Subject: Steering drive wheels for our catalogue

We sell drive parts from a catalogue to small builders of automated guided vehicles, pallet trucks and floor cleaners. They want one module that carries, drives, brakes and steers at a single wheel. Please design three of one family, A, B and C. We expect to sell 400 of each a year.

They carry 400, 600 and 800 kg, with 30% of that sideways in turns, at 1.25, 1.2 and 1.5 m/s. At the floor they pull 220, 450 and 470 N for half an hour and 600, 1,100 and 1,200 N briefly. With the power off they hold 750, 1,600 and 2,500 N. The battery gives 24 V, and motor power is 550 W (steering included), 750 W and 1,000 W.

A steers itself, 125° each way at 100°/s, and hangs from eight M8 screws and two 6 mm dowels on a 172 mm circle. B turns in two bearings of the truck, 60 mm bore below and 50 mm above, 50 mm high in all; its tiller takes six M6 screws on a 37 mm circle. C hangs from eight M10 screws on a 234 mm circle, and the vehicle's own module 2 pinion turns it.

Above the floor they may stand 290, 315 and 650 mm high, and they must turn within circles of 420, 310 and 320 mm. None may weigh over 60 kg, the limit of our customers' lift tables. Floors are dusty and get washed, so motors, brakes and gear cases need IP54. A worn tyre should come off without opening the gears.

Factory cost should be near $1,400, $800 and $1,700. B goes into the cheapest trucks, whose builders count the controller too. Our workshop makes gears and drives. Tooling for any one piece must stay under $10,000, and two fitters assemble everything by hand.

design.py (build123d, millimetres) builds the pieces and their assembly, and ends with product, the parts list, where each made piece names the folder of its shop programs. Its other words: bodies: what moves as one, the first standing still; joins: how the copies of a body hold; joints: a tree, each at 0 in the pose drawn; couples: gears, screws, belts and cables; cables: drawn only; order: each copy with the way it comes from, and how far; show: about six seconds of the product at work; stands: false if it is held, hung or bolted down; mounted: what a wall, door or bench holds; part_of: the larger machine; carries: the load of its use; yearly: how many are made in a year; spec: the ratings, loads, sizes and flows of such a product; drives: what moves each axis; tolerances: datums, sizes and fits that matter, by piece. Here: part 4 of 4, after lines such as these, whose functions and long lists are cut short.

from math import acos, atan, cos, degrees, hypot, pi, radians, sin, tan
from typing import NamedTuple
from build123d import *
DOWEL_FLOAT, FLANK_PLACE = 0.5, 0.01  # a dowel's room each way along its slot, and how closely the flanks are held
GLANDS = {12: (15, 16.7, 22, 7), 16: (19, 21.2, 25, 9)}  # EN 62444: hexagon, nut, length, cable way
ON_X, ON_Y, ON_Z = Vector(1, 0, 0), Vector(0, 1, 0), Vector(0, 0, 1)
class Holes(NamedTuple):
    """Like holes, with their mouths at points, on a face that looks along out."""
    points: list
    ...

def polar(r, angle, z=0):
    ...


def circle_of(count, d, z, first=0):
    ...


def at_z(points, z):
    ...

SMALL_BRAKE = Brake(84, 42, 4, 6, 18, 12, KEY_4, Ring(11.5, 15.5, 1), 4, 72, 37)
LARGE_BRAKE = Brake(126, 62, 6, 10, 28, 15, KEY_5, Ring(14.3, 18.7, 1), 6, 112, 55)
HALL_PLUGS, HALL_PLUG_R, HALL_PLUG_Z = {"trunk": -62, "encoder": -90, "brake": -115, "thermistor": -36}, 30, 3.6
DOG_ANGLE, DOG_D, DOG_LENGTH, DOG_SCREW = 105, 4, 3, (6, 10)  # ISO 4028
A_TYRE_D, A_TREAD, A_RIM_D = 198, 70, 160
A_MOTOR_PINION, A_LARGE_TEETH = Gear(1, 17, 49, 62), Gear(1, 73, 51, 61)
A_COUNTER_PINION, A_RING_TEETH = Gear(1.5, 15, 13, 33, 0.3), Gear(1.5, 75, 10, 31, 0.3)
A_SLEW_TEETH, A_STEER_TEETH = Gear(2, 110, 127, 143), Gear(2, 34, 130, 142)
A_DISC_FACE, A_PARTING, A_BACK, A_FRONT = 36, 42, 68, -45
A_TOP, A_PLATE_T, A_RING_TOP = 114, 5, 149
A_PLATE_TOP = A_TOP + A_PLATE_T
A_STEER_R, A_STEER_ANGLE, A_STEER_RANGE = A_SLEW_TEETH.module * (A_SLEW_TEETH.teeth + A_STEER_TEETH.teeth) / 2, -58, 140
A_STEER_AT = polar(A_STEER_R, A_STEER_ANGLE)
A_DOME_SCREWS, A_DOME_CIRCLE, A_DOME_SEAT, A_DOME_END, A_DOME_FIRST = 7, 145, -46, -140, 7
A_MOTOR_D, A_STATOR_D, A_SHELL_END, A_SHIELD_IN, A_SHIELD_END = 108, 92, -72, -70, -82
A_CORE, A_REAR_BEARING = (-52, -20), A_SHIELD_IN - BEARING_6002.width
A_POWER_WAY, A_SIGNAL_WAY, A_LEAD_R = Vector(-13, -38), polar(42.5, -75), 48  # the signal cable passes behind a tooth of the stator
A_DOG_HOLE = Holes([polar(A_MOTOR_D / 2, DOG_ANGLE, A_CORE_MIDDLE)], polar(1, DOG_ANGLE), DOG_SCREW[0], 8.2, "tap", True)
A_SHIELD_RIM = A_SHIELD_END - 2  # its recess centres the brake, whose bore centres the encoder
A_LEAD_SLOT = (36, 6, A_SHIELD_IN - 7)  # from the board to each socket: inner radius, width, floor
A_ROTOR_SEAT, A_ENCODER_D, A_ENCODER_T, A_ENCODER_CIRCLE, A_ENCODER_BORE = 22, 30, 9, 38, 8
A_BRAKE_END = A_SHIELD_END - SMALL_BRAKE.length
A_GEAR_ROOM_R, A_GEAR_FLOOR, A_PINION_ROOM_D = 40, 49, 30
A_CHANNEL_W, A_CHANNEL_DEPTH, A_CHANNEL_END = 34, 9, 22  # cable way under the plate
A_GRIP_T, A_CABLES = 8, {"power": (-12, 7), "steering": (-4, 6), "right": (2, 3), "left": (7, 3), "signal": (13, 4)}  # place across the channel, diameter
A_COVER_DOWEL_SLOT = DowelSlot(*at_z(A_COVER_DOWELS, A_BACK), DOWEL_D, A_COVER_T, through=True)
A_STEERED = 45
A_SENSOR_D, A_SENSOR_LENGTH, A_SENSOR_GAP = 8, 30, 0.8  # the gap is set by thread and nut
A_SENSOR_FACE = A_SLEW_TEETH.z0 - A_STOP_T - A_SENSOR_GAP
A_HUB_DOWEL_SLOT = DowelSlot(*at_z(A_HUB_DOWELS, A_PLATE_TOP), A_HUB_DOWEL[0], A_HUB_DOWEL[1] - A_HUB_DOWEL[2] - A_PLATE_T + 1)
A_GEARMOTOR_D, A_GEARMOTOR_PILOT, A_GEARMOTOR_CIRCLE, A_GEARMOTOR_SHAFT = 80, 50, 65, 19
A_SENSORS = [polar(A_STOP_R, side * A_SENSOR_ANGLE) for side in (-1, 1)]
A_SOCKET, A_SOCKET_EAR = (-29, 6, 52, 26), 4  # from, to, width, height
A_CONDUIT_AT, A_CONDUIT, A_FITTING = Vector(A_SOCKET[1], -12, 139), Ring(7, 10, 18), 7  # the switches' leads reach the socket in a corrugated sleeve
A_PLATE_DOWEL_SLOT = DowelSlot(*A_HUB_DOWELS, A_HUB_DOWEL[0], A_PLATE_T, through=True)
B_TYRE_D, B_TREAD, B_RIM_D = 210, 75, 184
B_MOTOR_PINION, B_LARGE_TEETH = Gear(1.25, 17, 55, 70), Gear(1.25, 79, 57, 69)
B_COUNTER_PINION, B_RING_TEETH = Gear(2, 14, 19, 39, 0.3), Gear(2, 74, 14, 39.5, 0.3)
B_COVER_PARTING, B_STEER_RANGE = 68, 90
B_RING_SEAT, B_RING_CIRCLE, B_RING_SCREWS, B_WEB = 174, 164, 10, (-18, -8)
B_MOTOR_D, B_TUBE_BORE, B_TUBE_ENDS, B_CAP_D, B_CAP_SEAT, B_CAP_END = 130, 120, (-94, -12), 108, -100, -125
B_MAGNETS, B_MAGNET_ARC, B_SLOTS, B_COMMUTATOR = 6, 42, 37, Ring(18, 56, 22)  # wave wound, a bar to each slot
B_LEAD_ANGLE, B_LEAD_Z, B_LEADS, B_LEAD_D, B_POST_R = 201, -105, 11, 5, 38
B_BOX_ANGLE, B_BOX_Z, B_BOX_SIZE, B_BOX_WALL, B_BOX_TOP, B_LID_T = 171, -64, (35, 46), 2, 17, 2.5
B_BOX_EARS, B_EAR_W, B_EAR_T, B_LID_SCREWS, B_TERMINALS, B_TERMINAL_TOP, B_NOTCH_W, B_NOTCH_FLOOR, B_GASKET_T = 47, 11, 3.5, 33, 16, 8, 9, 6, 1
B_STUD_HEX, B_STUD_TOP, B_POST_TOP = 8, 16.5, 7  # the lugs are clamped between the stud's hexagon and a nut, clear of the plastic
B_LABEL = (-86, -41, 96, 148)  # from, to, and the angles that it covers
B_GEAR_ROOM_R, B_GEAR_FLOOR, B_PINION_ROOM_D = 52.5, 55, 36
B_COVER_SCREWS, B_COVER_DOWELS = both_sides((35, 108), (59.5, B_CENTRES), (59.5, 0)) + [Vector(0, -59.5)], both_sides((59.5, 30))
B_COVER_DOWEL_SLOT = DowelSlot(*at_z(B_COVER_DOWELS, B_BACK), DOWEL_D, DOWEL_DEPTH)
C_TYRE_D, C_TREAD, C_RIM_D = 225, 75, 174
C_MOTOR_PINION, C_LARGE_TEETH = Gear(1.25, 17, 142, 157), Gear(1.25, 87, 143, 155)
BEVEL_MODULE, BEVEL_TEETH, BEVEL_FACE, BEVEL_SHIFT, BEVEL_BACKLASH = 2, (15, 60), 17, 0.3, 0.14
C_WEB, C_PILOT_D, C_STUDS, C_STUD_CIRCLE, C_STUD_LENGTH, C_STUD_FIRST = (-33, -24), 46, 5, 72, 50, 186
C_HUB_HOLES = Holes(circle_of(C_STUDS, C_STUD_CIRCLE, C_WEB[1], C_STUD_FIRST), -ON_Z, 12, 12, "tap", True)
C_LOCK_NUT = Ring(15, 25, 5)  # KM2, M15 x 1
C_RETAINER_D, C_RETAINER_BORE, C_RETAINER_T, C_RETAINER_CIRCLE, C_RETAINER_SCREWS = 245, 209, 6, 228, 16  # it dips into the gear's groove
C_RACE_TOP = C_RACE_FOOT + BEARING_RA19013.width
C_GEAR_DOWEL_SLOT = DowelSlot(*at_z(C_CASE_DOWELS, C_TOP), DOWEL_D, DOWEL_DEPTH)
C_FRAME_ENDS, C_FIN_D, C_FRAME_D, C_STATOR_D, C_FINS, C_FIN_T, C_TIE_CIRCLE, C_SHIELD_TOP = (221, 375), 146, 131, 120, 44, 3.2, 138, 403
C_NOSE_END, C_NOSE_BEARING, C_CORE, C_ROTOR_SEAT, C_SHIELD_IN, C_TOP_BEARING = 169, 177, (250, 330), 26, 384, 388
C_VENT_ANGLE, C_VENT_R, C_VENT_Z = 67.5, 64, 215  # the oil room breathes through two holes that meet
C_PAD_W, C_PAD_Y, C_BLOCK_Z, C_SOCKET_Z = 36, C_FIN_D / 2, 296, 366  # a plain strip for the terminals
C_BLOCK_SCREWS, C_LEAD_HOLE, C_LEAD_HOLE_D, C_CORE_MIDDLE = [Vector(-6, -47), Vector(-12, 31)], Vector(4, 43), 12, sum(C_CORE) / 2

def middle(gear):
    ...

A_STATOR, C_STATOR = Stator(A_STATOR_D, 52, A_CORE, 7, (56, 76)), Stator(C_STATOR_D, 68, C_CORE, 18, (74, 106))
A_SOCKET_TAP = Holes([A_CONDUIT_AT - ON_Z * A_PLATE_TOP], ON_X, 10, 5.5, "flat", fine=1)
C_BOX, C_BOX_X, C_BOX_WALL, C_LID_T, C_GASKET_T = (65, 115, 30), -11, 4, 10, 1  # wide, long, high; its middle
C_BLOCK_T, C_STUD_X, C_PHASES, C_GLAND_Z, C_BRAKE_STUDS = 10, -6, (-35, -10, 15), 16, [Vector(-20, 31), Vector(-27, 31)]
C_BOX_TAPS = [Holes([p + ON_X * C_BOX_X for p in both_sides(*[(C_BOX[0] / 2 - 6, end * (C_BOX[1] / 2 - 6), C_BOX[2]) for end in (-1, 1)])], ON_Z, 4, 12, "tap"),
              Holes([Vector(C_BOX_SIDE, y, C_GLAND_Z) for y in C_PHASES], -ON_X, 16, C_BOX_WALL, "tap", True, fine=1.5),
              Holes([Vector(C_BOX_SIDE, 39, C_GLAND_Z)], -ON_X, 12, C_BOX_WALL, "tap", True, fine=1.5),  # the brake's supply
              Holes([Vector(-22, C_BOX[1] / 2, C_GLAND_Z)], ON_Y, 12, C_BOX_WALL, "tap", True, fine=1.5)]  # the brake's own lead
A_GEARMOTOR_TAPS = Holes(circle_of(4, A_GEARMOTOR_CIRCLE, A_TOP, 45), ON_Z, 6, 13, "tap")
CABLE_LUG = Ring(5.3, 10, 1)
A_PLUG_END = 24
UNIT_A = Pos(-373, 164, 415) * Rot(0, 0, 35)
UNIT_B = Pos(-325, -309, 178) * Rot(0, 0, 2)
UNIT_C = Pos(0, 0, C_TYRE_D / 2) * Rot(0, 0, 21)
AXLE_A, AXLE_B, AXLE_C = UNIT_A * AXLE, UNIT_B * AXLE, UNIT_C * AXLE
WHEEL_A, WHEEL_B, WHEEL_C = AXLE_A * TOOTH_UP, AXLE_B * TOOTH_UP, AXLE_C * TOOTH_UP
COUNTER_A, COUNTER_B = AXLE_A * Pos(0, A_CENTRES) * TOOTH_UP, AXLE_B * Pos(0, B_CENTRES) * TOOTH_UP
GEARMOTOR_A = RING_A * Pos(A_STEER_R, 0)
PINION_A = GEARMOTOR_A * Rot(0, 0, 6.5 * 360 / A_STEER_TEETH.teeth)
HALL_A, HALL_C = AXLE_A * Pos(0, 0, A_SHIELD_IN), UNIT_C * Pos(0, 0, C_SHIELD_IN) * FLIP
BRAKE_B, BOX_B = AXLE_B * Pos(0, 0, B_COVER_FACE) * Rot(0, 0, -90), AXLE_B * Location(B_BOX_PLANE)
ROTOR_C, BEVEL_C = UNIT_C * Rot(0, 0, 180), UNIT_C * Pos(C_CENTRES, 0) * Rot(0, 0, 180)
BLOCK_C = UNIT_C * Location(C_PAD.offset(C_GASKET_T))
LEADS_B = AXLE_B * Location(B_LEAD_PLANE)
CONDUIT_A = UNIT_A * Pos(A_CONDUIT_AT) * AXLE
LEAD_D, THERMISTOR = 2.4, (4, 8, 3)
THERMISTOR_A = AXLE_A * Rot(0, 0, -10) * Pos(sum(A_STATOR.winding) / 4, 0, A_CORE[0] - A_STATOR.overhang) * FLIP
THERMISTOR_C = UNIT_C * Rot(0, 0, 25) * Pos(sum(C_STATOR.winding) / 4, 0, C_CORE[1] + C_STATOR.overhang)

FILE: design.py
# ---------------------------------------------------------------- the product
COUNTS = {"A retainer screw": 8, "A hub washer": 4, "A hub screw": 4, "A limit switch": 2, "A switch nut": 2, "A socket screw": 2, "A guard screw": 2, "A gearmotor screw": 4,
          "A cover screw": 5, "A cover dowel": 2, "A ring gear screw": A_DOME_SCREWS, "A dome screw": A_DOME_SCREWS, "A motor screw": 4, "A shield screw": 4,
          "A board washer": 2, "A board screw": 2, "A brake screw": 3, "A encoder screw": 2, "A cable gland": 2, "A limit bolt": 2, "A stop screw": 2, "A hub dowel": 2,
          "B cover screw": len(B_COVER_SCREWS), "B cover dowel": 2, "B ring gear screw": B_RING_SCREWS // 2, "B rim screw": B_RING_SCREWS // 2, "B motor screw": 4, "B field magnet": B_MAGNETS, "B tie screw": 3, "B tie washer": 3,
          "B brush": B_MAGNETS, "B brush plug": B_MAGNETS,
          "B brush ring screw": 2, "B box screw": 2, "B terminal stud": 2, "B cable lug": 2, "B terminal washer": 2, "B terminal nut": 2, "B lid screw": 2, "B lead seal": 2, "B supply seal": 2, "B brake screw": 3,
          "C retainer screw": C_RETAINER_SCREWS, "C hood screw": 4, "C gear screw": 8, "C gear dowel": 2, "C cover screw": 8,
          "C wheel stud": C_STUDS, "C wheel washer": C_STUDS, "C spring washer": C_STUDS,
          "C wheel nut": C_STUDS, "C flange screw": 8, "C tie screw": 4, "C board washer": 2, "C board screw": 2, "C block screw": 2, "C brake screw": 3,
          "C plate screw": 4, "C phase gland": 3}


def copies(unit, names):
    """All copies of the named pieces of one unit."""
    return [f"{unit} {name}-{k + 1}" for name in names.split(", ") for k in range(COUNTS.get(f"{unit} {name}", 1))]

def at(frame, *point):
    return [round(v, 3) for v in (frame * Pos(*point)).position]


def way(frame, *direction):
    return [round(v, 6) for v in ((frame * Pos(*direction)).position - frame.position).normalized()]


def made(name, material, finish, **more):
    return {name: {"folder": name.lower().replace(" ", "_"), "material": material, "finish": finish, **more}}


def bought(kind, names, finish=None, **more):
    return {name: {"bought": kind, **({"finish": finish} if finish else {}), **more} for name in names.split(", ")}


def bearing(kind, places, grams=None):
    return {f"{place} {ring}": {"bought": kind, **({"finish": "steel", "material": "bearing steel 100Cr6", "grams": round(grams * share)} if grams else {})}
            for place in places.split(", ") for ring, share in (("inner", 0.27), ("outer", 0.73))}


def tapped(holes):
    return [{"male": False, "d": holes.d, "pitch": holes.pitch, "from": list(p), "to": list(p - holes.out * holes.depth)} for p in holes.points]


def thread(male, d, pitch, z0, z1):
    return [{"male": male, "d": d, "pitch": pitch, "from": [0, 0, z0], "to": [0, 0, z1]}]


BLACK, ZINC, GREY_PAINT, DARK_PAINT, BLACK_PAINT = "blackened steel", "zinc steel", "#5f6069 paint", "#4c545b paint", "#17171a paint"
GEAR_STEEL, ALLOY_STEEL, C45, ALUMINIUM, CAST_ALUMINIUM = "case-hardening steel 16MnCr5", "alloy steel 42CrMo4", "steel C45", "aluminium 6061-T6", "aluminium A356"
TREAD = "rubber"  # the tread is cast polyurethane of 93 Shore A
STEERING_DRIVE = "servo motor 80 mm, 24 V 150 W 3000 rpm, with planetary reducer 46:1 and absolute encoder"
# Each brake's disc floats on a splined hub; the two are drawn as one piece
A_BRAKE_NAME, B_BRAKE_NAME = "spring-applied brake 84 mm, 4 N m, 24 V 18 W", "spring-applied brake 84 mm, 8 N m, 24 V 18 W"
C_BRAKE_NAME = "spring-applied brake 126 mm, 16 N m, 24 V 30 W"
A_STATOR_NAME, C_STATOR_NAME = (f"frameless brushless motor {size} 3000 rpm, keyed" for size in ("92 x 32, 24 V 400 W", "120 x 80, 24 V 1000 W"))
B_ARMATURE_NAME, B_BRUSH_NAME = "armature 98 x 50 with its coils and commutator, for a DC motor 24 V 750 W 3000 rpm", "brush ring with six sprung 6.3 x 16 brushes, 24 V 45 A, 120 A peak"
BEVEL_NAME = "bevel gear set m2 15:60, case hardened and lapped"
RUBBER = dict(finish="black rubber", material="rubber NBR")

PIECES = {
    **made("A toothed ring", ALLOY_STEEL, BLACK), **made("A retainer", "structural steel S355", BLACK), **made("A hub", C45, BLACK), **made("A hub cap", C45, BLACK),
    **made("A top plate", "structural steel S355", BLACK), **made("A steering pinion", C45, BLACK), **made("A support", "ductile iron", GREY_PAINT),
    **made("A gear cover", ALUMINIUM, GREY_PAINT), **made("A tyre", TREAD, "#e3a932 plastic"), **made("A rim", CAST_ALUMINIUM, "aluminium"),
    **made("A ring gear", ALLOY_STEEL, "steel"), **made("A dome", CAST_ALUMINIUM, "polished aluminium"), **made("A countershaft", GEAR_STEEL, "steel"),
    **made("A large gear", GEAR_STEEL, "steel"), **made("A motor shell", CAST_ALUMINIUM, "aluminium"), **made("A motor shaft", GEAR_STEEL, "steel"),
    **made("A motor shield", ALUMINIUM, "aluminium"), **made("A hard stop", "structural steel S355", BLACK), **made("A mesh guard", ALUMINIUM, GREY_PAINT), **made("A limit dog", "structural steel S355", BLACK),
    **made("B housing", "cast steel", GREY_PAINT), **made("B kingpin", C45, "steel"), **made("B gear cover", CAST_ALUMINIUM, GREY_PAINT),
    **made("B tyre", TREAD, "#f2b42a plastic"), **made("B rim", "cast iron", BLACK_PAINT), **made("B wheel hub", C45, BLACK), **made("B ring gear", ALLOY_STEEL, BLACK), **made("B countershaft", GEAR_STEEL, "steel"),
    **made("B large gear", GEAR_STEEL, "steel"), **made("B motor flange", CAST_ALUMINIUM, BLACK_PAINT), **made("B motor tube", "mild steel S235", BLACK_PAINT),
    **made("B motor shaft", GEAR_STEEL, "steel"), **made("B end cap", CAST_ALUMINIUM, BLACK_PAINT),
    **made("B terminal box", "PA6-GF30 V0", "#f0cc1c plastic"), **made("B terminal lid", "PA6-GF30 V0", "#f0cc1c plastic"),
    **made("C fixed ring", C45, "#687074 paint"), **made("C retainer", "structural steel S355", BLACK), **made("C steering gear", C45, "steel"),
    **made("C gear case", "ductile iron", DARK_PAINT), **made("C side cover", "cast iron", DARK_PAINT), **made("C wheel shaft", ALLOY_STEEL, "steel"),
    **made("C wheel hub", ALLOY_STEEL, BLACK, threads=tapped(C_HUB_HOLES)), **made("C rim", "cast iron", DARK_PAINT),
    **made("C tyre", TREAD, "#e8853c plastic"), **made("C spacer", C45, "steel"),
    **made("C large gear", GEAR_STEEL, "steel"), **made("C motor flange", CAST_ALUMINIUM, DARK_PAINT), **made("C motor shaft", GEAR_STEEL, "steel"),
    **made("C finned frame", "aluminium 6063-T6", "aluminium"), **made("C motor shield", CAST_ALUMINIUM, DARK_PAINT), **made("Hall board", "FR4", "green"),
    **made("C bearing plate", "structural steel S355", BLACK),

    **bearing("crossed roller bearing RB12016 UU, 120 x 150 x 16, static load 43 kN", "A slewing", 720),
    **bearing("crossed roller bearing RA19013 UU, 190 x 216 x 13, static load 52 kN", "C slewing", 690),
    **bearing("four-point contact ball bearing QJ1820-2RS C3, 100 x 125 x 13", "A wheel bearing", 330),
    **bearing("four-point contact ball bearing QJ1824-2RS C3, 120 x 150 x 16", "B wheel bearing", 680),
    **bearing("tapered roller bearing 32007, 35 x 62 x 18", "C wheel bearing", 220), **bearing("tapered roller bearing 32005, 25 x 47 x 15", "C cover bearing", 110),
    **bearing("tapered roller bearing 30203, 17 x 40 x 13.25", "C lower bearing, C upper bearing", 80),
    **bearing("BEARING 6001", "A cover bearing"), **bearing("BEARING 6002", "A rear bearing, B cover bearing, B rear bearing"), **bearing("BEARING 6003", "C top bearing"),
    **bearing("cylindrical roller bearing NJ202, 15 x 35 x 11", "A pinion bearing", 48), **bearing("cylindrical roller bearing NJ1004, 20 x 42 x 12", "B pinion bearing", 75),
    **bearing("ball bearing 6004-2RS C3, 20 x 42 x 12", "A nose bearing", 69), **bearing("ball bearing 6005-2RS C3, 25 x 47 x 12", "B nose bearing, C nose bearing", 80),
    **bought("shaft seal DIN 3760 15 x 26 x 7", "B cover seal", **RUBBER, grams=5), **bought("shaft seal DIN 3760 20 x 35 x 7", "A nose seal", **RUBBER, grams=8),
    **bought("shaft seal DIN 3760 25 x 40 x 7", "B nose seal, C nose seal", **RUBBER, grams=10), **bought("shaft seal DIN 3760 35 x 52 x 7", "C wheel seal", **RUBBER, grams=15),
    **bought("axial lip seal 136 x 146 x 6", "A wheel seal", **RUBBER, grams=12), **bought("axial lip seal 170 x 182 x 6", "B wheel seal", **RUBBER, grams=18),
    **bought("wiper seal 145 x 159 x 2.5", "A slewing seal", "#34343a rubber", material="rubber NBR", grams=8),
    **bought("ORING 121x1.5", "C cover O-ring", **RUBBER), **bought("ORING 142x2", "C flange O-ring", **RUBBER),
    **bought("GLAND M12", "A cable gland, C brake gland, C supply gland", "black plastic"), **bought("GLAND M16", "C phase gland", "black plastic"),
    **bought("split cable entry grommet 35 x 10.5, five holes", "A cable grip", **RUBBER, grams=3), **bought("two-hole lead grommet 22 x 12", "B lead grommet", **RUBBER, grams=2),
    **bought("notch grommet 9 x 11 for a 5 mm lead, with a skin to pierce", "B lead seal, B supply seal", **RUBBER, grams=0.5),
    **bought("flat gasket 46 x 35 x 1.2 for the terminal lid", "B lid gasket", **RUBBER, grams=2),
    **bought("sealing plug 26 mm", "B brake plug", **RUBBER, grams=3), **bought("sealing plug 29 mm", "C brake plug", **RUBBER, grams=4),
    **bought("corrugated conduit NW 7.5 x 18", "A conduit", "black plastic", material="PA6", grams=1),
    **bought("conduit fitting M10 x 1, NW 7.5", "A conduit fitting", "brass", material="brass", grams=4, threads=thread(True, 10, 1, 0, -5)),
    **bought("taper plug DIN 906 M10 x 1", "C drain plug, C filler plug", BLACK, material="steel", grams=4, threads=thread(True, 10, 1, 0, -8)),
    **bought("breather plug M6", "C breather", "brass", material="brass", grams=5, threads=thread(True, 6, 1, 0, -9)),
    **bought("bearing shim ring 36 x 40 x 0.5", "C pinion shim, C upper shim", "steel", material="steel", grams=1),
    **bought("shim ring DIN 988 50 x 62 x 0.5", "C backlash shim", "steel", material="steel", grams=4),
    **bought("shim ring DIN 988 37 x 47 x 0.5", "C cover shim", "steel", material="steel", grams=3),
    **bought("laminated peel shim ring 190 x 198 x 0.5", "C slewing shim", "steel", material="steel", grams=9),
    **bought("support washer DIN 988 S 17 x 24 x 1.5", "C support washer", "steel", material="steel", grams=3),
    **bought("support washer DIN 988 S 15 x 21 x 1.5", "A support washer", "steel", material="steel", grams=2),
    **bought("support washer DIN 988 S 20 x 28 x 2", "B support washer", "steel", material="steel", grams=5),
    # The wave washers are 3 mm high when free, and press with some 60 N; they are drawn as flat rings of their fitted height
    **bought("wave washer 21 x 27", "A cover wave washer", BLACK, material="spring steel", grams=0.5),
    **bought("wave washer 28 x 34.5", "C top wave washer", BLACK, material="spring steel", grams=0.8),
    **bought("wave washer 26 x 31.5", "A rear wave washer, B cover wave washer, B rear wave washer", BLACK, material="spring steel", grams=0.6),

    **bought(STEERING_DRIVE, "A steering reducer flange", "polished aluminium", material="aluminium", grams=300, threads=tapped(A_GEARMOTOR_TAPS)),
    **bought(STEERING_DRIVE, "A steering reducer case", "#565a66 paint", material="steel", grams=1200),
    **bought(STEERING_DRIVE, "A steering motor", "polished aluminium", material="aluminium", grams=1400),
    **bought(STEERING_DRIVE, "A steering shaft", "steel", material="steel", grams=150),
    **bought(A_STATOR_NAME, "A stator", "steel", material="electrical steel M400-50A", grams=850), **bought(A_STATOR_NAME, "A winding", "copper", material="copper", grams=280),
    **bought(A_STATOR_NAME, "A rotor", "dark grey paint", material="steel", grams=390),
    **bought(C_STATOR_NAME, "C stator", "steel", material="electrical steel M400-50A", grams=3300), **bought(C_STATOR_NAME, "C winding", "copper", material="copper", grams=1300),
    **bought(C_STATOR_NAME, "C rotor", "dark grey paint", material="steel", grams=1700),
    **bought(B_ARMATURE_NAME, "B armature", "steel", material="electrical steel M400-50A", grams=2700),
    **bought(B_ARMATURE_NAME, "B commutator", "copper", material="copper", grams=250),
    **bought(B_BRUSH_NAME, "B brush ring", "#6b4a2b plastic", material="bakelite", grams=80), **bought(B_BRUSH_NAME, "B brush", "dark grey paint", material="copper graphite", grams=7),
    **bought("ferrite arc magnet R60 x R50 x 58", "B field magnet", "dark grey paint", material="ferrite", grams=114),
    **bought(A_BRAKE_NAME, "A brake", ZINC, material="steel", grams=1000, threads=tapped(Holes(circle_of(2, A_ENCODER_CIRCLE, SMALL_BRAKE.length, 90), ON_Z, 3, 7))),
    **bought(A_BRAKE_NAME, "A brake disc", "dark grey paint", material="steel", grams=80),
    **bought(B_BRAKE_NAME, "B brake", ZINC, material="steel", grams=1000), **bought(B_BRAKE_NAME, "B brake disc", "dark grey paint", material="steel", grams=80),
    **bought(C_BRAKE_NAME, "C brake", ZINC, material="steel", grams=3400), **bought(C_BRAKE_NAME, "C brake disc", "dark grey paint", material="steel", grams=220),
    **bought("brake dust band 84 mm", "B dust band", **RUBBER, grams=13), **bought("brake dust band 126 mm", "C dust band", "#333b42 rubber", material="rubber NBR", grams=28),
    **bought("kit encoder 30 mm, 1024 lines, 5 V", "A encoder", "black plastic", material="PC", grams=12),
    **bought("kit encoder 30 mm, 1024 lines, 5 V", "A encoder disc", "aluminium", material="aluminium", grams=4),
    **bought("winding thermistor NTC 10k, potted, with leads", "A thermistor, C thermistor", "black plastic", material="PPS-GF40", grams=0.2),
    **bought("ring magnet 48 x 20 x 4 with a D-bore, 8 poles", "A Hall magnet, C Hall magnet", "dark grey paint", material="ferrite", grams=29),
    **bought("inductive proximity switch M8 x 30, 2 mm range, 24 V PNP", "A limit switch", "steel", material="stainless steel 304", grams=12, threads=thread(True, 8, 1, 0, -A_SENSOR_LENGTH)),
    **bought("keyed hybrid socket 35 x 52, 3 x 70 A, 3 x 25 A and 24 signal contacts", "A harness socket", "black plastic", material="PA6-GF30", grams=85, threads=tapped(A_SOCKET_TAP)),
    **{name: piece for part, poles in (("brake", 3), ("encoder", 4)) for name, piece in {
        **bought(f"panel socket M8, {poles} poles, 3 A, keyed, with leads", f"A {part} socket", "steel", material="brass", grams=5, threads=thread(True, 8, 0.5, 0, -5.5) + thread(True, 8, 1, 9, 3)),
        **bought(f"cable plug M8, {poles} poles, 3 A, keyed", f"A {part} lead plug", "black plastic", material="brass", grams=5, threads=thread(False, 8, 1, 3.5, 9))}.items()},
    **bought("terminal block, 3 x M8 160 A and 2 x M3", "C terminal block", "black plastic", material="bakelite", grams=110),
    **bought("terminal box 115 x 65 x 30, IP65, tapped for five glands", "C terminal box", "black plastic", material="PA6-GF30", grams=85, threads=[t for holes in C_BOX_TAPS for t in tapped(holes)]),
    **bought("lid 115 x 65 x 10 with its seal, for the terminal box", "C terminal hood", "black plastic", material="PA6-GF30", grams=42),
    **bought("insulating bush 12 x 14 x 12.5", "C lead bush", "black plastic", material="PA6", grams=0.6),
    **bought("flat gasket 115 x 36 x 1.2 for the terminal box", "C terminal gasket", **RUBBER, grams=6),
    **bought("panel socket M12, 8 poles, keyed", "C signal socket", "steel", material="brass", grams=14, threads=thread(True, 12, 1, 0, -8)),
    **bought("blank rating plate 45 x 59, self-adhesive", "B rating plate", "white paint", material="aluminium", grams=2),
    **bought("ring cable lug M5, 6 mm2", "B cable lug", "copper", material="copper", grams=0.5),
    **bought("terminal stud M5 with an 8 mm hexagon, 63 A, 120 A peak", "B terminal stud", "brass", material="brass", grams=4, threads=thread(True, 5, 0.8, B_STUD_TOP, B_TERMINAL_TOP)),
    **bought("set screw with dog point ISO 4028 M6 x 10", "A stator screw, C stator screw", BLACK, material="steel", grams=1.5, threads=thread(True, 6, 1, 0, DOG_LENGTH - DOG_SCREW[1])),
    **bought(BEVEL_NAME, "C bevel pinion", "steel", material=GEAR_STEEL, grams=270, threads=thread(True, C_LOCK_NUT.bore, 1, C_LARGE_TEETH.z1 + 7, C_LARGE_TEETH.z1 - 0.5)),
    **bought(BEVEL_NAME, "C crown gear", "steel", material=GEAR_STEEL, grams=800),
    **bought("lock nut KM2, M15 x 1", "C lock nut", "steel", material="steel", grams=10, threads=thread(False, C_LOCK_NUT.bore, 1, 0, C_LOCK_NUT.width)),
    **bought("circlip DIN 471 12 x 1", "A brake circlip, B brake circlip", BLACK, material="spring steel", grams=0.5, flexible=True),
    **bought("circlip DIN 471 15 x 1", "C brake circlip", BLACK, material="spring steel", grams=0.7, flexible=True),
    **bought("parallel key DIN 6885 A 4 x 4 x 10", "A brake key, B brake key", "steel", material=C45, grams=1),
    **bought("parallel key DIN 6885 A 5 x 5 x 10", "A gear key, B gear key, C brake key", "steel", material=C45, grams=2),
    **bought("parallel key DIN 6885 A 5 x 5 x 18", "C gear key", "steel", material=C45, grams=3),
    **bought("parallel key DIN 6885 A 6 x 6 x 18", "A pinion key, A rotor key", "steel", material=C45, grams=5),
    **bought("parallel key DIN 6885 A 8 x 7 x 22", "C crown key, C rotor key", "steel", material=C45, grams=9),
    **bought("parallel key DIN 6885 A 10 x 8 x 22", "C hub key", "steel", material=C45, grams=12),
    **bought("spring washer DIN 7980 M5", "B tie washer, B terminal washer", ZINC, material="spring steel", grams=0.4),
    **bought("spring washer DIN 7980 M10", "A hub washer", BLACK, material="spring steel", grams=2),
    **bought("spring washer DIN 127 M12", "C spring washer", BLACK, material="spring steel", grams=4),
    **bought("motor through bolt M6 x 180, socket head", "C tie screw", BLACK, material="steel", grams=42, threads=thread(True, 6, 1, -150, -180)),
    **bought("countersunk shaft end washer M10, 42 x 7", "C end washer", BLACK, material="steel", grams=65),
    **bought("ISO10642 M4x10", "A retainer screw", BLACK), **bought("ISO10642 M4x12", "C retainer screw", BLACK), **bought("ISO10642 M5x12", "C plate screw", BLACK),
    **bought("ISO4762 M10x50", "A hub screw", BLACK), **bought("ISO10642 M10x25", "C hub screw", BLACK),
    **bought("ISO4762 M8x20", "C gear screw", BLACK), **bought("ISO4762 M8x30", "C flange screw", BLACK), **bought("ISO4762 M6x16", "A gearmotor screw, C cover screw", BLACK),
    **bought("ISO4762 M6x20", "A dome screw", BLACK), **bought("ISO4762 M6x25", "B cover screw", ZINC), **bought("ISO4762 M6x55", "B motor screw", BLACK),
    **bought("ISO4762 M6x65", "C brake screw", ZINC), **bought("ISO10642 M6x12", "A limit bolt", BLACK), **bought("ISO4762 M8x12", "A stop screw", BLACK),
    **bought("ISO4762 M5x16", "A cover screw", BLACK), **bought("ISO4762 M5x20", "A ring gear screw", BLACK), **bought("ISO4762 M5x30", "B ring gear screw", BLACK), **bought("ISO4762 M5x40", "B rim screw", BLACK),
    **bought("ISO4762 M5x50", "A motor screw", BLACK), **bought("ISO4762 M5x95", "B tie screw", ZINC), **bought("ISO4762 M4x16", "C block screw, C hood screw", ZINC),
    **bought("ISO4762 M4x20", "A shield screw", BLACK), **bought("ISO4762 M4x45", "A brake screw, B brake screw", ZINC),
    **bought("ISO7045 M3x8", "A board screw, A encoder screw, C board screw", ZINC),
    **bought("ISO4032 M5", "B terminal nut", "brass"),
    **bought("ISO7045 M4x8", "A socket screw, A guard screw, B brush ring screw, B box screw", ZINC), **bought("TAPPING 2.9x9.5", "B lid screw", ZINC),
    **bought("ISO4026 M5x6", "A pinion screw", BLACK), **bought("ISO4026 M6x6", "B grease plug, B brush plug", BLACK),
    **bought("ISO2338 8x24", "A hub dowel"), **bought("ISO2338 2.5x6", "B field pin"),
    **bought("ISO2338 5x12", "A cover dowel, B cover dowel, C gear dowel"), **bought("ISO4035 M8x1", "A switch nut", ZINC), **bought("NYLON M3", "A board washer, C board washer"),
    **bought("ROD M12x50", "C wheel stud", BLACK), **bought("ISO7089 M12", "C wheel washer", BLACK), **bought("ISO4032 M12", "C wheel nut", BLACK),
}

BODIES = {
    "vehicle": copies("A", "toothed ring, slewing outer, slewing seal, retainer, retainer screw, limit dog, limit bolt") + copies("C", "fixed ring, slewing outer, retainer, retainer screw"),
    "A frame": ["Hall board-1"] + copies("A", "support, slewing inner, hub, hub cap, hub washer, hub screw, top plate, hard stop, limit switch, switch nut, harness socket, socket screw, "
                                              "steering reducer flange, steering reducer case, steering motor, gearmotor screw, gear cover, cover screw, cover dowel, wheel bearing inner, "
                                              "pinion bearing outer, cover bearing outer, motor shell, motor screw, stator, winding, nose bearing outer, nose seal, motor shield, "
                                              "shield screw, rear bearing outer, board washer, board screw, brake, brake screw, encoder, encoder screw, "
                                              "cable gland, cable grip, cover wave washer, rear wave washer, hub dowel, stop screw, conduit fitting, conduit, stator screw, "
                                              "brake socket, brake lead plug, encoder socket, encoder lead plug, thermistor, mesh guard, guard screw"),
    "A pinion": copies("A", "steering shaft, steering pinion, pinion key, pinion screw"),
    "A wheel": copies("A", "rim, tyre, wheel bearing outer, ring gear, ring gear screw, wheel seal, dome, dome screw"),
    "A countershaft": copies("A", "countershaft, support washer, large gear, gear key, pinion bearing inner, cover bearing inner"),
    "A rotor": copies("A", "motor shaft, rotor, nose bearing inner, rear bearing inner, Hall magnet, brake disc, brake key, brake circlip, rotor key, encoder disc"),
    "B frame": copies("B", "housing, kingpin, grease plug, gear cover, cover screw, cover dowel, cover seal, wheel bearing inner, pinion bearing outer, cover bearing outer, motor flange, "
                           "motor screw, motor tube, field magnet, rating plate, nose bearing outer, nose seal, end cap, tie screw, rear bearing outer, brush ring, brush, "
                           "brush ring screw, terminal box, box screw, terminal stud, cable lug, terminal washer, terminal nut, terminal lid, lid screw, brake, dust band, brake screw, "
                           "brake plug, lead grommet, cover wave washer, rear wave washer, field pin, brush plug, tie washer, lead seal, supply seal, lid gasket"),
    "B wheel": copies("B", "rim, rim screw, tyre, wheel hub, wheel bearing outer, ring gear, ring gear screw, wheel seal"),
    "B countershaft": copies("B", "countershaft, support washer, large gear, gear key, pinion bearing inner, cover bearing inner"),
    "B rotor": copies("B", "motor shaft, armature, commutator, nose bearing inner, rear bearing inner, brake disc, brake key, brake circlip"),
    "C frame": ["Hall board-2"] + copies("C", "gear case, slewing inner, steering gear, gear screw, gear dowel, drain plug, side cover, cover screw, filler plug, wheel seal, "
                                              "wheel bearing outer, cover bearing outer, lower bearing outer, upper bearing outer, bearing plate, motor flange, flange screw, nose seal, "
                                              "nose bearing outer, finned frame, stator, winding, motor shield, tie screw, top bearing outer, board washer, board screw, "
                                              "terminal gasket, terminal block, terminal hood, block screw, signal socket, brake, dust band, brake screw, brake plug, hood screw, "
                                              "cover O-ring, flange O-ring, breather, cover shim, backlash shim, upper shim, top wave washer, pinion shim, plate screw, "
                                              "slewing shim, stator screw, terminal box, phase gland, supply gland, brake gland, lead bush, thermistor"),
    "C wheel": copies("C", "wheel shaft, wheel bearing inner, cover bearing inner, crown gear, crown key, hub key, wheel hub, end washer, hub screw, wheel stud, rim, tyre, "
                           "wheel washer, spring washer, wheel nut"),
    "C bevel": copies("C", "bevel pinion, support washer, lower bearing inner, upper bearing inner, spacer, large gear, gear key, lock nut"),
    "C rotor": copies("C", "motor shaft, rotor, nose bearing inner, top bearing inner, Hall magnet, brake disc, brake key, brake circlip, rotor key"),
}


def joined(unit, how, hosts):
    """Joins every copy of the listed pieces to the piece that carries them."""
    return [[copy, f"{unit} {host}-1", how] for host, names in hosts.items() for copy in copies(unit, names)]


# Screws, studs and nuts are set with thread locker. The gear covers of A and B, the motors' spigots, the top of C's case and the plugs are closed with sealant.
# The gears of A and B run in grease, those of C in oil. None of these is drawn
JOINS = [
    *joined("A", "press", {"toothed ring": "slewing seal", "support": "pinion bearing outer, cover dowel, hub dowel, cable grip",
                           "ring gear": "wheel bearing outer, wheel seal", "steering shaft": "pinion key", "conduit fitting": "conduit",
                           "countershaft": "large gear, gear key, pinion bearing inner, cover bearing inner", "motor shell": "stator, nose bearing outer, nose seal",
                           "motor shaft": "rotor, rotor key, nose bearing inner, rear bearing inner, brake key"}),
    *joined("B", "press", {"housing": "pinion bearing outer, cover dowel", "gear cover": "cover seal", "wheel hub": "wheel bearing outer", "motor tube": "field pin",
                           "ring gear": "wheel seal", "countershaft": "large gear, gear key, pinion bearing inner, cover bearing inner", "motor flange": "nose bearing outer, nose seal",
                           "end cap": "lead grommet", "motor shaft": "armature, nose bearing inner, rear bearing inner, brake key",
                           "terminal box": "terminal stud", "brake": "dust band, brake plug"}),
    *joined("C", "press", {"gear case": "gear dowel, wheel seal",
                           "wheel shaft": "wheel bearing inner, cover bearing inner, crown gear, crown key, hub key, wheel hub", "bevel pinion": "lower bearing inner, gear key",
                           "motor flange": "nose seal, nose bearing outer", "finned frame": "stator, lead bush",
                           "motor shaft": "rotor, rotor key, nose bearing inner, top bearing inner, brake key", "brake": "dust band, brake plug"}),
    *joined("A", "glue", {"motor shaft": "Hall magnet, encoder disc", "winding": "thermistor"}), *joined("C", "glue", {"motor shaft": "Hall magnet", "winding": "thermistor"}),
    *joined("B", "glue", {"motor tube": "field magnet, rating plate"}), *joined("B", "weld", {"housing": "kingpin"}),
    *[join for unit in "ABC" for join in joined(unit, "snap", {"motor shaft": "brake circlip"})],
    *[[f"{unit} tyre-1", f"{unit} rim-1", "overmould"] for unit in "ABC"],
]


def hinge(name, on, moves, frame, z=0, **more):
    return {"name": name, "type": "hinge", "on": on, "moves": moves, "at": at(frame, 0, 0, z), "axis": way(frame, 0, 0, 1), **more}


def geared(follows, drive, ratio, unit, follower, driver):
    return {"follows": follows, "drive": drive, "ratio": ratio, "between": [f"{unit} {follower}-1", f"{unit} {driver}-1"]}


def cable(d, colour, body, *legs):
    """Each leg is a frame, then pairs of a point and a direction in it."""
    return {"d": d, "finish": colour, "through": [[body, at(frame, *p), way(frame, *v)] for frame, *route in legs for p, v in route]}


def along_channel(name):
    """Through the grip, and along the channel under the plate of unit A."""
    y, z = A_CABLES[name][0], A_TOP - A_CHANNEL_DEPTH / 2
    return UNIT_A, ((A_BACK + 2, y, z), -ON_X), ((42, y, z), -ON_X)


def to_socket(name):
    return *along_channel(name), ((A_SOCKET[1], A_CABLES[name][0], A_PLATE_TOP + 6), -ON_X)


def to_conduit(name, across):
    mouth = A_CONDUIT_AT + Vector(2 + A_CONDUIT.width, across)
    return *along_channel(name), ((33, A_CABLES[name][0], A_PLATE_TOP + 2), (0, -0.3, 1)), (mouth, -ON_X), (A_CONDUIT_AT + Vector(-5, across), -ON_X)


def up_the_back(hole, name):
    """Out of the boss of unit A through its gland, and up behind the gear cover."""
    gland, bend = A_BACK + 22, 22
    return UNIT_A, ((A_BACK, hole.X, hole.Y), ON_X), ((gland, hole.X, hole.Y), ON_X), ((gland + bend, hole.X, hole.Y + bend), ON_Z), ((A_BACK + 26, A_CABLES[name][0], 85), ON_Z)


def radial(r, angle, z, sense=1):
    return polar(r, angle, z), polar(sense, angle)


def motor_lead(side, low, colour):
    x, across = side * B_TERMINALS / 2, side * B_LEADS / 2
    return cable(B_LEAD_D, colour, "B frame", (LEADS_B, ((across, 0, B_POST_R + 2.5 - B_CAP_D / 2), ON_Z), ((across, 0, 2), ON_Z)),
                 (BOX_B, (low, (1, 0, 0.3)), ((x, -B_BOX_SIZE[1] / 2 - 2, B_TERMINAL_TOP + B_LEAD_D / 2), ON_Y), ((x, -CABLE_LUG.outside / 2, B_TERMINAL_TOP + B_LEAD_D / 2), ON_Y)))


def at_board(name):
    return radial(HALL_PLUG_R, HALL_PLUGS[name], HALL_PLUG_Z + 1)


def shield_leads(name, *start):
    """From the brake or the encoder of unit A to its plug outside the shield, and from the board to that socket."""
    angle, floor = HALL_PLUGS[name], A_LEAD_SLOT[2]
    return [cable(LEAD_D, "black rubber", "A frame", (AXLE_A, *start, (polar(A_LEAD_R, angle, A_SHIELD_RIM - A_PLUG_END), ON_Z))),
            cable(LEAD_D, "black rubber", "A frame", (HALL_A, at_board(name)), (AXLE_A, (polar(42, angle, floor + 4), polar(1, angle, -1)), (polar(A_LEAD_R, angle, floor - 1.5), -ON_Z)))]


def thermistor_lead(body, board, sensor):
    return cable(1.5, "white rubber", body, (board, at_board("thermistor")), (sensor, ((0, 0, THERMISTOR[2]), -ON_Z)))


def phase_lead(colour, offset, stud, *beside):
    """From C's winding through the frame, and beside the block to its stud."""
    hole, lug = C_LEAD_HOLE + offset, Vector(C_STUD_X, stud, C_BOX_WALL + C_BLOCK_T + 5.5)
    inward = (lug - at_z([hole, *beside], lug.Z)[-1]).normalized()
    return cable(5, colour, "C frame", (BLOCK_C, (hole + ON_Z * (C_STATOR.winding[1] / 2 - C_PAD_Y - C_GASKET_T), ON_Z), (hole + ON_Z * C_BOX_WALL, ON_Z),
                                        *[(p, -ON_Y) for p in beside], (lug - inward * 7, inward)))


# Supply: the vehicle's 24 V battery, through its fuse, contactor and stop button, which cuts motors and brake coils together, so that the springs brake.
# The motor controllers are the vehicle's; they also give the 5 V rail (0.1 A) for the Hall boards and encoders.
# A, all on the harness socket: traction motor 21 A, 60 A peak (3 x 4 mm2, PTFE; 70 A contacts); steering motor 8 A, 20 A peak (25 A contacts), with its encoder
#    (hybrid cable); brake 0.75 A and encoder (each plugged in outside the shield), Hall sensors and thermistor (all through the Hall board, one 10-core cable);
#    two limit switches, 24 V 10 mA each. The motor's leads pass the support with bare ends; their contacts are then crimped on, and click into the socket.
# B: motor 41 A, 100 A peak (2 x 6 mm2 to M5 studs in the terminal box); brake 0.75 A (its own two-core cable).
# C: motor 50 A, 130 A peak (3 x 10 mm2 through M16 glands to 160 A studs); brake 1.25 A (its supply and its lead each through an M12 gland to the M3 studs);
#    Hall sensors and thermistor (six poles of the signal socket).
# The controllers read the thermistors (NTC 10k), and cut the current back from 120 C.
CABLES = [
    cable(A_CABLES["power"][1], "black rubber", "A frame", (AXLE_A, ((A_POWER_WAY.X, A_POWER_WAY.Y, A_CORE[1] + A_STATOR.overhang), ON_Z)),
          up_the_back(A_POWER_WAY, "power"), to_socket("power")),
    cable(A_CABLES["signal"][1], "grey rubber", "A frame", (HALL_A, at_board("trunk")), (AXLE_A, ((A_SIGNAL_WAY.X, A_SIGNAL_WAY.Y, A_CORE[0] - 1), ON_Z)),
          up_the_back(A_SIGNAL_WAY, "signal"), to_socket("signal")),
    *shield_leads("brake", (polar(SMALL_BRAKE.d / 2, -150, A_SHIELD_END - 28), polar(1, -110, -0.6)), (polar(A_LEAD_R - 1, -127, A_SHIELD_END - 37), polar(1, -37))),
    *shield_leads("encoder", *[radial(r, HALL_PLUGS["encoder"], A_BRAKE_END - 4) for r in (A_ENCODER_D / 2, 36)], (polar(A_LEAD_R, HALL_PLUGS["encoder"], A_BRAKE_END + 8), ON_Z)),
    thermistor_lead("A frame", HALL_A, THERMISTOR_A), thermistor_lead("C frame", HALL_C, THERMISTOR_C),
    cable(A_CABLES["steering"][1], "black rubber", "A frame", (UNIT_A, (A_STEER_AT + polar(A_GEARMOTOR_D / 2, 70, -25), polar(1, 70)), ((100, -56, 5), ON_Z), ((A_BACK + 28, -4, 83), ON_Z)),
          to_socket("steering")),
    *[cable(A_CABLES[side][1], "grey rubber", "A frame", (UNIT_A, ((p.X, p.Y, A_SENSOR_FACE - A_SENSOR_LENGTH), -ON_Z), ((p.X + 8, p.Y * 0.72, 72), (0.4, -p.Y / 65, 0)),
                                                          ((A_BACK + 22, p.Y * 0.2 + A_CABLES[side][0], 92), (0, -p.Y / 80, 1))), to_conduit(side, across))
      for p, side, across in zip(A_SENSORS, ("right", "left"), (-1.6, 1.6))],
    motor_lead(-1, (-28, -39, 9), "#a3304f rubber"), motor_lead(1, (-14, -43, 3), "black rubber"),
    cable(6, "#2c2c2e rubber", "B frame", (AXLE_B, (polar(SMALL_BRAKE.d / 2, 170, 107), (-1, 0.3, 0.2)), ((-66, 42, 111), ON_Y), ((-62, 100, 100), (0.1, 1, -0.4)))),
    phase_lead("red rubber", Vector(0, -3), C_PHASES[2]), phase_lead("blue rubber", Vector(-2.7, 1.6), C_PHASES[1], (6, 20, 27)),
    phase_lead("yellow rubber", Vector(2.7, 1.6), C_PHASES[0], (13, 18, 24), (13, 0, 24)),
    cable(3, "grey rubber", "C frame", (HALL_C, at_board("trunk")), (UNIT_C, ((0, 58, C_SOCKET_Z), ON_Y), ((0, C_PAD_Y - 8, C_SOCKET_Z), ON_Y))),
    cable(5, "black rubber", "C frame", (UNIT_C, radial(LARGE_BRAKE.d / 2, 76, C_SHIELD_TOP + 46), (polar(92, 76, C_SHIELD_TOP + 18), -ON_Z)),
          (BLOCK_C, *[(C_BOX_TAPS[3].points[0] + ON_Y * y, -ON_Y) for y in (GLANDS[12][2], -8)], (C_BRAKE_STUDS[0] + Vector(-3.5, 3, C_BOX_WALL + C_BLOCK_T + 3), -ON_Y))),
]


def put(unit, names, frame=None, direction=ON_Z, travel=40):
    """One step; a name that begins with @ is a group that was built aside."""
    what = [f"@{unit} {names[1:]}"] if names[0] == "@" else [names] if names[-1].isdigit() else copies(unit, names)
    return {"put": what, **({"from": way(frame, *direction), "travel": travel} if frame else {})}


def aside(unit, name, *group):
    return {"group": f"{unit} {name}", "steps": list(group)}


def pair(place):
    return f"{place} inner, {place} outer"


# Each motor's nose bearing is pressed onto the shaft by its inner ring; the rotor then drops into the aluminium seat, which is warmed to 80 C.
ORDER = [
    put("A", "support"), put("A", "cover dowel", AXLE_A), put("A", "cable gland", AXLE_A),
    aside("A", "wheel hub", put("A", "ring gear"), put("A", pair("wheel bearing"), AXLE_A, -ON_Z), put("A", "wheel seal", AXLE_A)),
    put("A", "@wheel hub", AXLE_A, -ON_Z, 100),
    aside("A", "armature", put("A", "motor shaft"), put("A", "rotor key", WHEEL_A, ON_X),
          put("A", "rotor", AXLE_A, -ON_Z, 120), put("A", "Hall magnet", AXLE_A, -ON_Z, 80), put("A", pair("rear bearing"), AXLE_A, -ON_Z, 80), put("A", pair("nose bearing"), AXLE_A, travel=50)),
    aside("A", "shield", put("A", "motor shield"), put("A", "rear wave washer", AXLE_A), put("A", "board washer", AXLE_A), put("A", "Hall board-1", AXLE_A), put("A", "board screw", AXLE_A),
          put("A", "brake socket, encoder socket", AXLE_A, -ON_Z)),
    aside("A", "motor", put("A", "motor shell"), put("A", "stator, winding", AXLE_A, -ON_Z, 70), put("A", "nose seal", AXLE_A),
          put("A", "stator screw", AXLE_A, A_DOG_HOLE.out), put("A", "thermistor", AXLE_A, -ON_Z),
          put("A", "@armature", AXLE_A, -ON_Z, 140), put("A", "@shield", AXLE_A, -ON_Z, 80), put("A", "shield screw", AXLE_A, -ON_Z), put("A", "brake key", WHEEL_A, ON_X, 60),
          put("A", "brake, brake disc", AXLE_A, -ON_Z, 60), put("A", "brake screw", AXLE_A, -ON_Z, 60), put("A", "brake circlip", AXLE_A, -ON_Z),
          put("A", "encoder, encoder disc", AXLE_A, -ON_Z), put("A", "encoder screw", AXLE_A, -ON_Z), put("A", "brake lead plug, encoder lead plug", AXLE_A, -ON_Z)),
    put("A", "@motor", AXLE_A, -ON_Z, 120), put("A", "motor screw", AXLE_A, travel=90),
    aside("A", "counter", put("A", "countershaft"), put("A", pair("pinion bearing"), AXLE_A), put("A", "support washer", AXLE_A), put("A", "gear key", COUNTER_A, ON_X),
          put("A", "large gear", AXLE_A), put("A", pair("cover bearing"), AXLE_A)),
    put("A", "@counter", AXLE_A, travel=70), aside("A", "cover", put("A", "gear cover"), put("A", "cover wave washer", AXLE_A, -ON_Z)),
    put("A", "@cover", AXLE_A), put("A", "cover screw", AXLE_A), put("A", "cable grip", UNIT_A),
    aside("A", "wheel", put("A", "rim"), put("A", "tyre", AXLE_A, travel=80)), put("A", "@wheel", AXLE_A, -ON_Z, 180), put("A", "ring gear screw", AXLE_A, -ON_Z, 60),
    put("A", "dome", AXLE_A, -ON_Z, 120), put("A", "dome screw", AXLE_A, -ON_Z, 120),
    aside("A", "plate", put("A", "top plate"), put("A", "steering reducer flange, steering reducer case, steering motor, steering shaft", UNIT_A, -ON_Z), put("A", "gearmotor screw", UNIT_A),
          put("A", "pinion key", PINION_A, ON_X), put("A", "steering pinion", UNIT_A), put("A", "pinion screw", PINION_A, -ON_X), put("A", "hard stop", UNIT_A),
          put("A", "stop screw", UNIT_A, -ON_Z), put("A", "limit switch", UNIT_A, -ON_Z), put("A", "switch nut", UNIT_A, -ON_Z),
          put("A", "harness socket", UNIT_A), put("A", "socket screw", UNIT_A), put("A", "conduit fitting", CONDUIT_A, travel=20), put("A", "conduit", CONDUIT_A, travel=20)),
    put("A", "hub dowel", UNIT_A), put("A", "@plate", UNIT_A, travel=200),
    aside("A", "slewing ring", put("A", "toothed ring"), put("A", pair("slewing"), UNIT_A, -ON_Z), put("A", "retainer", UNIT_A, -ON_Z), put("A", "retainer screw", UNIT_A, -ON_Z),
          put("A", "limit dog", UNIT_A, -ON_Z), put("A", "limit bolt", UNIT_A, -ON_Z), put("A", "hub", UNIT_A, -ON_Z), put("A", "hub cap", UNIT_A), put("A", "slewing seal", UNIT_A)),
    put("A", "@slewing ring", UNIT_A), put("A", "hub washer", UNIT_A), put("A", "hub screw", UNIT_A, travel=60),
    put("A", "mesh guard", UNIT_A), put("A", "guard screw", UNIT_A),

    aside("B", "unit", put("B", "housing"), put("B", "kingpin", UNIT_B), put("B", "grease plug", UNIT_B), put("B", "cover dowel", AXLE_B),
          aside("B", "hub", put("B", "wheel hub"), put("B", pair("wheel bearing"), AXLE_B, travel=50), put("B", "ring gear", AXLE_B),
                put("B", "ring gear screw", AXLE_B, -ON_Z, 60), put("B", "wheel seal", AXLE_B)),
          put("B", "@hub", AXLE_B, -ON_Z, 100),
          aside("B", "wheel", put("B", "rim"), put("B", "tyre", AXLE_B, -ON_Z, 80)),
          put("B", "@wheel", AXLE_B, -ON_Z, 100), put("B", "rim screw", AXLE_B, -ON_Z, 60),
          aside("B", "rotor", put("B", "motor shaft"), put("B", "armature, commutator", AXLE_B, -ON_Z, 110), put("B", pair("rear bearing"), AXLE_B, -ON_Z),
                put("B", pair("nose bearing"), AXLE_B, travel=90)),
          aside("B", "field", put("B", "motor tube"), put("B", "field pin", AXLE_B, -ON_Z),
                put("B", "field magnet", AXLE_B, -ON_Z, 80), put("B", "rating plate", AXLE_B, polar(1, sum(B_LABEL[2:]) / 2))),
          aside("B", "cap", put("B", "end cap"), put("B", "rear wave washer", AXLE_B), put("B", "lead grommet", LEADS_B), put("B", "brush ring, brush", AXLE_B), put("B", "brush ring screw", AXLE_B)),
          aside("B", "motor", put("B", "motor flange"), put("B", "nose seal", AXLE_B), put("B", "@rotor", AXLE_B, -ON_Z, 130),
                put("B", "@field", AXLE_B, -ON_Z, 120), put("B", "@cap", AXLE_B, -ON_Z), put("B", "brush plug", AXLE_B, -ON_Z),
                put("B", "tie washer", AXLE_B, -ON_Z), put("B", "tie screw", AXLE_B, -ON_Z, 130),
                *[put("B", name, BOX_B) for name in ("terminal box", "box screw", "terminal stud", "cable lug", "terminal washer", "terminal nut", "lead seal, supply seal", "lid gasket", "terminal lid", "lid screw")]),
          put("B", "@motor", AXLE_B, -ON_Z, 160), put("B", "motor screw", AXLE_B, travel=90),
          aside("B", "counter", put("B", "countershaft"), put("B", pair("pinion bearing"), AXLE_B), put("B", "support washer", AXLE_B), put("B", "gear key", COUNTER_B, ON_X),
                put("B", "large gear", AXLE_B), put("B", pair("cover bearing"), AXLE_B)),
          put("B", "@counter", AXLE_B, travel=100),
          aside("B", "cover", put("B", "gear cover"), put("B", "cover seal", AXLE_B, -ON_Z), put("B", "cover wave washer", AXLE_B, -ON_Z)),
          put("B", "@cover", AXLE_B, travel=50), put("B", "cover screw", AXLE_B), put("B", "brake key", AXLE_B, ON_Y, 70),
          aside("B", "brake", put("B", "brake, brake disc"), put("B", "dust band", AXLE_B, travel=50)),
          put("B", "@brake", AXLE_B), put("B", "brake screw", AXLE_B, travel=60), put("B", "brake circlip", AXLE_B), put("B", "brake plug", AXLE_B)),
    put("B", "@unit", UNIT_B, -ON_Y, 300),

    aside("C", "unit", put("C", "gear case"), put("C", "drain plug", UNIT_C, -ON_Z), put("C", "filler plug", UNIT_C, ON_Y), put("C", "gear dowel", UNIT_C),
          put("C", "wheel seal", AXLE_C, travel=140), put("C", "backlash shim", AXLE_C, travel=140), put("C", "pinion shim", UNIT_C, travel=110),
          aside("C", "upright shaft", put("C", "bevel pinion"), put("C", pair("lower bearing"), UNIT_C, travel=100), put("C", "spacer", UNIT_C, travel=90),
                put("C", pair("upper bearing"), UNIT_C, travel=50), put("C", "support washer", UNIT_C), put("C", "gear key", BEVEL_C, ON_X)),
          put("C", "@upright shaft", UNIT_C, travel=130), put("C", "upper shim", UNIT_C), put("C", "bearing plate", UNIT_C), put("C", "plate screw", UNIT_C, travel=50),
          put("C", "large gear", UNIT_C), put("C", "lock nut", UNIT_C),
          aside("C", "axle", put("C", "wheel shaft"), put("C", pair("wheel bearing"), AXLE_C, -ON_Z, 70), put("C", "crown key", WHEEL_C, ON_X), put("C", "crown gear", AXLE_C, travel=60),
                put("C", pair("cover bearing"), AXLE_C)),
          aside("C", "cover", put("C", "side cover"), put("C", "cover shim", AXLE_C, -ON_Z), put("C", "cover O-ring", AXLE_C, -ON_Z)),
          put("C", "@axle", AXLE_C, travel=170), put("C", "@cover", AXLE_C), put("C", "cover screw", AXLE_C),
          put("C", "hub key", WHEEL_C, ON_X), aside("C", "hub", put("C", "wheel hub"), put("C", "wheel stud", AXLE_C, -ON_Z)),
          put("C", "@hub", AXLE_C, -ON_Z, 90), put("C", "end washer", AXLE_C, -ON_Z, 60), put("C", "hub screw", AXLE_C, -ON_Z, 80),
          put("C", "steering gear", UNIT_C), put("C", "gear screw", UNIT_C, travel=60),
          aside("C", "slewing ring", put("C", "fixed ring"), put("C", pair("slewing"), UNIT_C, -ON_Z), put("C", "retainer", UNIT_C, -ON_Z), put("C", "retainer screw", UNIT_C, -ON_Z)),
          put("C", "@slewing ring", UNIT_C), put("C", "slewing shim", UNIT_C),
          aside("C", "rotor", put("C", "motor shaft"), put("C", "rotor key", ROTOR_C, ON_X),
                put("C", "rotor", UNIT_C, travel=190), put("C", "Hall magnet", UNIT_C, travel=60), put("C", pair("top bearing"), UNIT_C, travel=50), put("C", pair("nose bearing"), UNIT_C, -ON_Z, 50)),
          aside("C", "flange", put("C", "motor flange"), put("C", "nose seal", UNIT_C, -ON_Z),
                put("C", "flange O-ring", UNIT_C, -ON_Z), put("C", "breather", UNIT_C, polar(1, C_VENT_ANGLE)), put("C", "@rotor", UNIT_C, travel=90)),
          put("C", "@flange", UNIT_C, travel=80), put("C", "flange screw", UNIT_C),
          aside("C", "field", put("C", "finned frame"), put("C", "stator, winding", UNIT_C, travel=150), put("C", "stator screw", BLOCK_C), put("C", "thermistor", UNIT_C),
                *[put("C", name, BLOCK_C) for name in ("lead bush", "terminal gasket", "terminal box", "terminal block", "block screw", "signal socket")],
                put("C", "phase gland, supply gland", BLOCK_C, -ON_X), put("C", "brake gland", BLOCK_C, ON_Y)),
          put("C", "@field", UNIT_C, travel=240),
          aside("C", "shield", put("C", "motor shield"), put("C", "top wave washer", UNIT_C, -ON_Z), put("C", "board washer", UNIT_C, -ON_Z), put("C", "Hall board-2", UNIT_C, -ON_Z),
                put("C", "board screw", UNIT_C, -ON_Z)),
          put("C", "@shield", UNIT_C, travel=70), put("C", "tie screw", UNIT_C, travel=200), put("C", "brake key", ROTOR_C, ON_X, 90),
          aside("C", "brake", put("C", "brake, brake disc"), put("C", "dust band", UNIT_C, travel=70)),
          put("C", "@brake", UNIT_C), put("C", "brake screw", UNIT_C, travel=80), put("C", "brake circlip", UNIT_C, travel=50), put("C", "brake plug", UNIT_C),
          put("C", "terminal hood", BLOCK_C), put("C", "hood screw", BLOCK_C),
          aside("C", "wheel", put("C", "rim"), put("C", "tyre", AXLE_C, travel=80)), put("C", "@wheel", AXLE_C, -ON_Z, 140),
          *[put("C", name, AXLE_C, -ON_Z, 70) for name in ("wheel washer", "spring washer", "wheel nut")]),
    put("C", "@unit", UNIT_C, ON_X, 300),
]

WHEEL_LOADS, SIDE_LOAD = {"A": 400, "B": 600, "C": 800}, 0.3  # kg; across the tread, as a share of it
GEAR_LIMITS = {"A": 180, "B": 280, "C": 365}  # N m at the wheel; the brakes give 86, 197 and 328
CONTACTS = {"A": (UNIT_A, A_TYRE_D), "B": (UNIT_B, B_TYRE_D), "C": (UNIT_C, C_TYRE_D)}
DOWEL_SLOTS = {"A gear cover": A_COVER_DOWEL_SLOT, "A top plate": A_PLATE_DOWEL_SLOT, "A hub": A_HUB_DOWEL_SLOT, "B gear cover": B_COVER_DOWEL_SLOT, "C steering gear": C_GEAR_DOWEL_SLOT}
product = {
    "name": "Steering drive wheel modules A, B and C, 24 V",
    "yearly": 400,
    "pieces": PIECES,
    "bodies": BODIES,  # each unit has a vehicle of its own; their fixed rings stand in one body
    "joins": JOINS,
    "joints": [
        # The switches end A's range, and stay covered beyond it; should one fail, the limit dog meets the hard stop 6 degrees further on.
        hinge("A steering", "vehicle", "A frame", UNIT_A, middle(A_SLEW_TEETH), range=[-A_STEER_RANGE - A_STEERED, A_STEER_RANGE - A_STEERED]),
        hinge("A pinion", "A frame", "A pinion", GEARMOTOR_A, A_TOP),
        hinge("A wheel", "A frame", "A wheel", AXLE_A), hinge("A countershaft", "A frame", "A countershaft", COUNTER_A, A_GEAR_FLOOR), hinge("A rotor", "A frame", "A rotor", AXLE_A),
        hinge("B steering", "vehicle", "B frame", UNIT_B, 150, range=[-B_STEER_RANGE, B_STEER_RANGE], hosted=True),
        hinge("B wheel", "B frame", "B wheel", AXLE_B), hinge("B countershaft", "B frame", "B countershaft", COUNTER_B, B_GEAR_FLOOR), hinge("B rotor", "B frame", "B rotor", AXLE_B),
        # C's bearing turns all round; the vehicle's steering drive keeps it within the 140 degrees each way that its supply cables allow
        hinge("C steering", "vehicle", "C frame", UNIT_C, C_RACE_TOP),
        hinge("C wheel", "C frame", "C wheel", AXLE_C), hinge("C bevel", "C frame", "C bevel", BEVEL_C, 100), hinge("C rotor", "C frame", "C rotor", UNIT_C, C_CORE[0]),
    ],
    "couples": [
        geared("A pinion", "A steering", A_SLEW_TEETH.teeth / A_STEER_TEETH.teeth, "A", "steering pinion", "toothed ring"),
        geared("A countershaft", "A wheel", A_RING_TEETH.teeth / A_COUNTER_PINION.teeth, "A", "countershaft", "ring gear"),
        geared("A rotor", "A countershaft", -A_LARGE_TEETH.teeth / A_MOTOR_PINION.teeth, "A", "motor shaft", "large gear"),
        geared("B countershaft", "B wheel", B_RING_TEETH.teeth / B_COUNTER_PINION.teeth, "B", "countershaft", "ring gear"),
        geared("B rotor", "B countershaft", -B_LARGE_TEETH.teeth / B_MOTOR_PINION.teeth, "B", "motor shaft", "large gear"),
        geared("C bevel", "C wheel", -BEVEL_TEETH[1] / BEVEL_TEETH[0], "C", "bevel pinion", "crown gear"),
        geared("C rotor", "C bevel", -C_LARGE_TEETH.teeth / C_MOTOR_PINION.teeth, "C", "motor shaft", "large gear"),
    ],
    "drives": [  # motor torque x ratio x efficiency: 0.48 x 149 x 0.75, 1.27 x 21.5 x 0.92, 2.39 x 24.6 x 0.92, 3.18 x 20.5 x 0.92; rated for 30 minutes (S2)
        {"joint": "A steering", "by": ["A steering motor-1", "A steering shaft-1"], "rated": 50, "peak": 120, "speed": 120},
        {"joint": "A wheel", "by": ["A stator-1", "A rotor-1"], "rated": 25, "peak": 70, "speed": 835, "brake": True},
        {"joint": "B wheel", "by": ["B motor tube-1", "B armature-1"], "rated": 54, "peak": 130, "speed": 730, "brake": True},
        {"joint": "C wheel", "by": ["C stator-1", "C rotor-1"], "rated": 60, "peak": 155, "speed": 875, "brake": True},
    ],
    "tolerances": {name: {"features": [{"at": [round(c, 2) for c in flank], "place": FLANK_PLACE} for flank in slot.flanks]} for name, slot in DOWEL_SLOTS.items()},
    "cables": CABLES,
    "order": ORDER,
    "show": [
        {"move": {"A wheel": 240, "B wheel": 240, "C wheel": 240}, "seconds": 1.2},
        {"move": {"A steering": 80, "B steering": 45, "C steering": 60, "A wheel": 540, "B wheel": 540, "C wheel": 540}, "seconds": 1.6},
        {"move": {"A steering": -120, "B steering": -45, "C steering": -60, "A wheel": 900, "B wheel": 900, "C wheel": 900}, "seconds": 2},
        {"move": {"A steering": 0, "B steering": 0, "C steering": 0, "A wheel": 1080, "B wheel": 1080, "C wheel": 1080}, "seconds": 1.2},
    ],
    "stands": False,
    "mounted": ["A toothed ring-1", "B kingpin-1", "C fixed ring-1"],
    "part_of": "automated guided vehicle or pallet truck",
    "carries": [{"on": [f"{unit} tyre-1"], "newtons": round(9.81 * kg), "way": [0, 0, 1]} for unit, kg in WHEEL_LOADS.items()],
    "spec": {
        "grams": 90000,
        "volts": 24, "watts": 2300,
        "ip": 54,  # of motors with their terminal boxes, brakes and gear cases
        "loads": [{"joint": f"{unit} wheel", "newton_metres": limit} for unit, limit in GEAR_LIMITS.items()]
        + [{"on": f"{unit} tyre-1", "newtons": round(9.81 * SIDE_LOAD * WHEEL_LOADS[unit]), "way": way(frame, -1, 0, 0), "at": at(frame, 0, 0, -d / 2)} for unit, (frame, d) in CONTACTS.items()],
    },
}
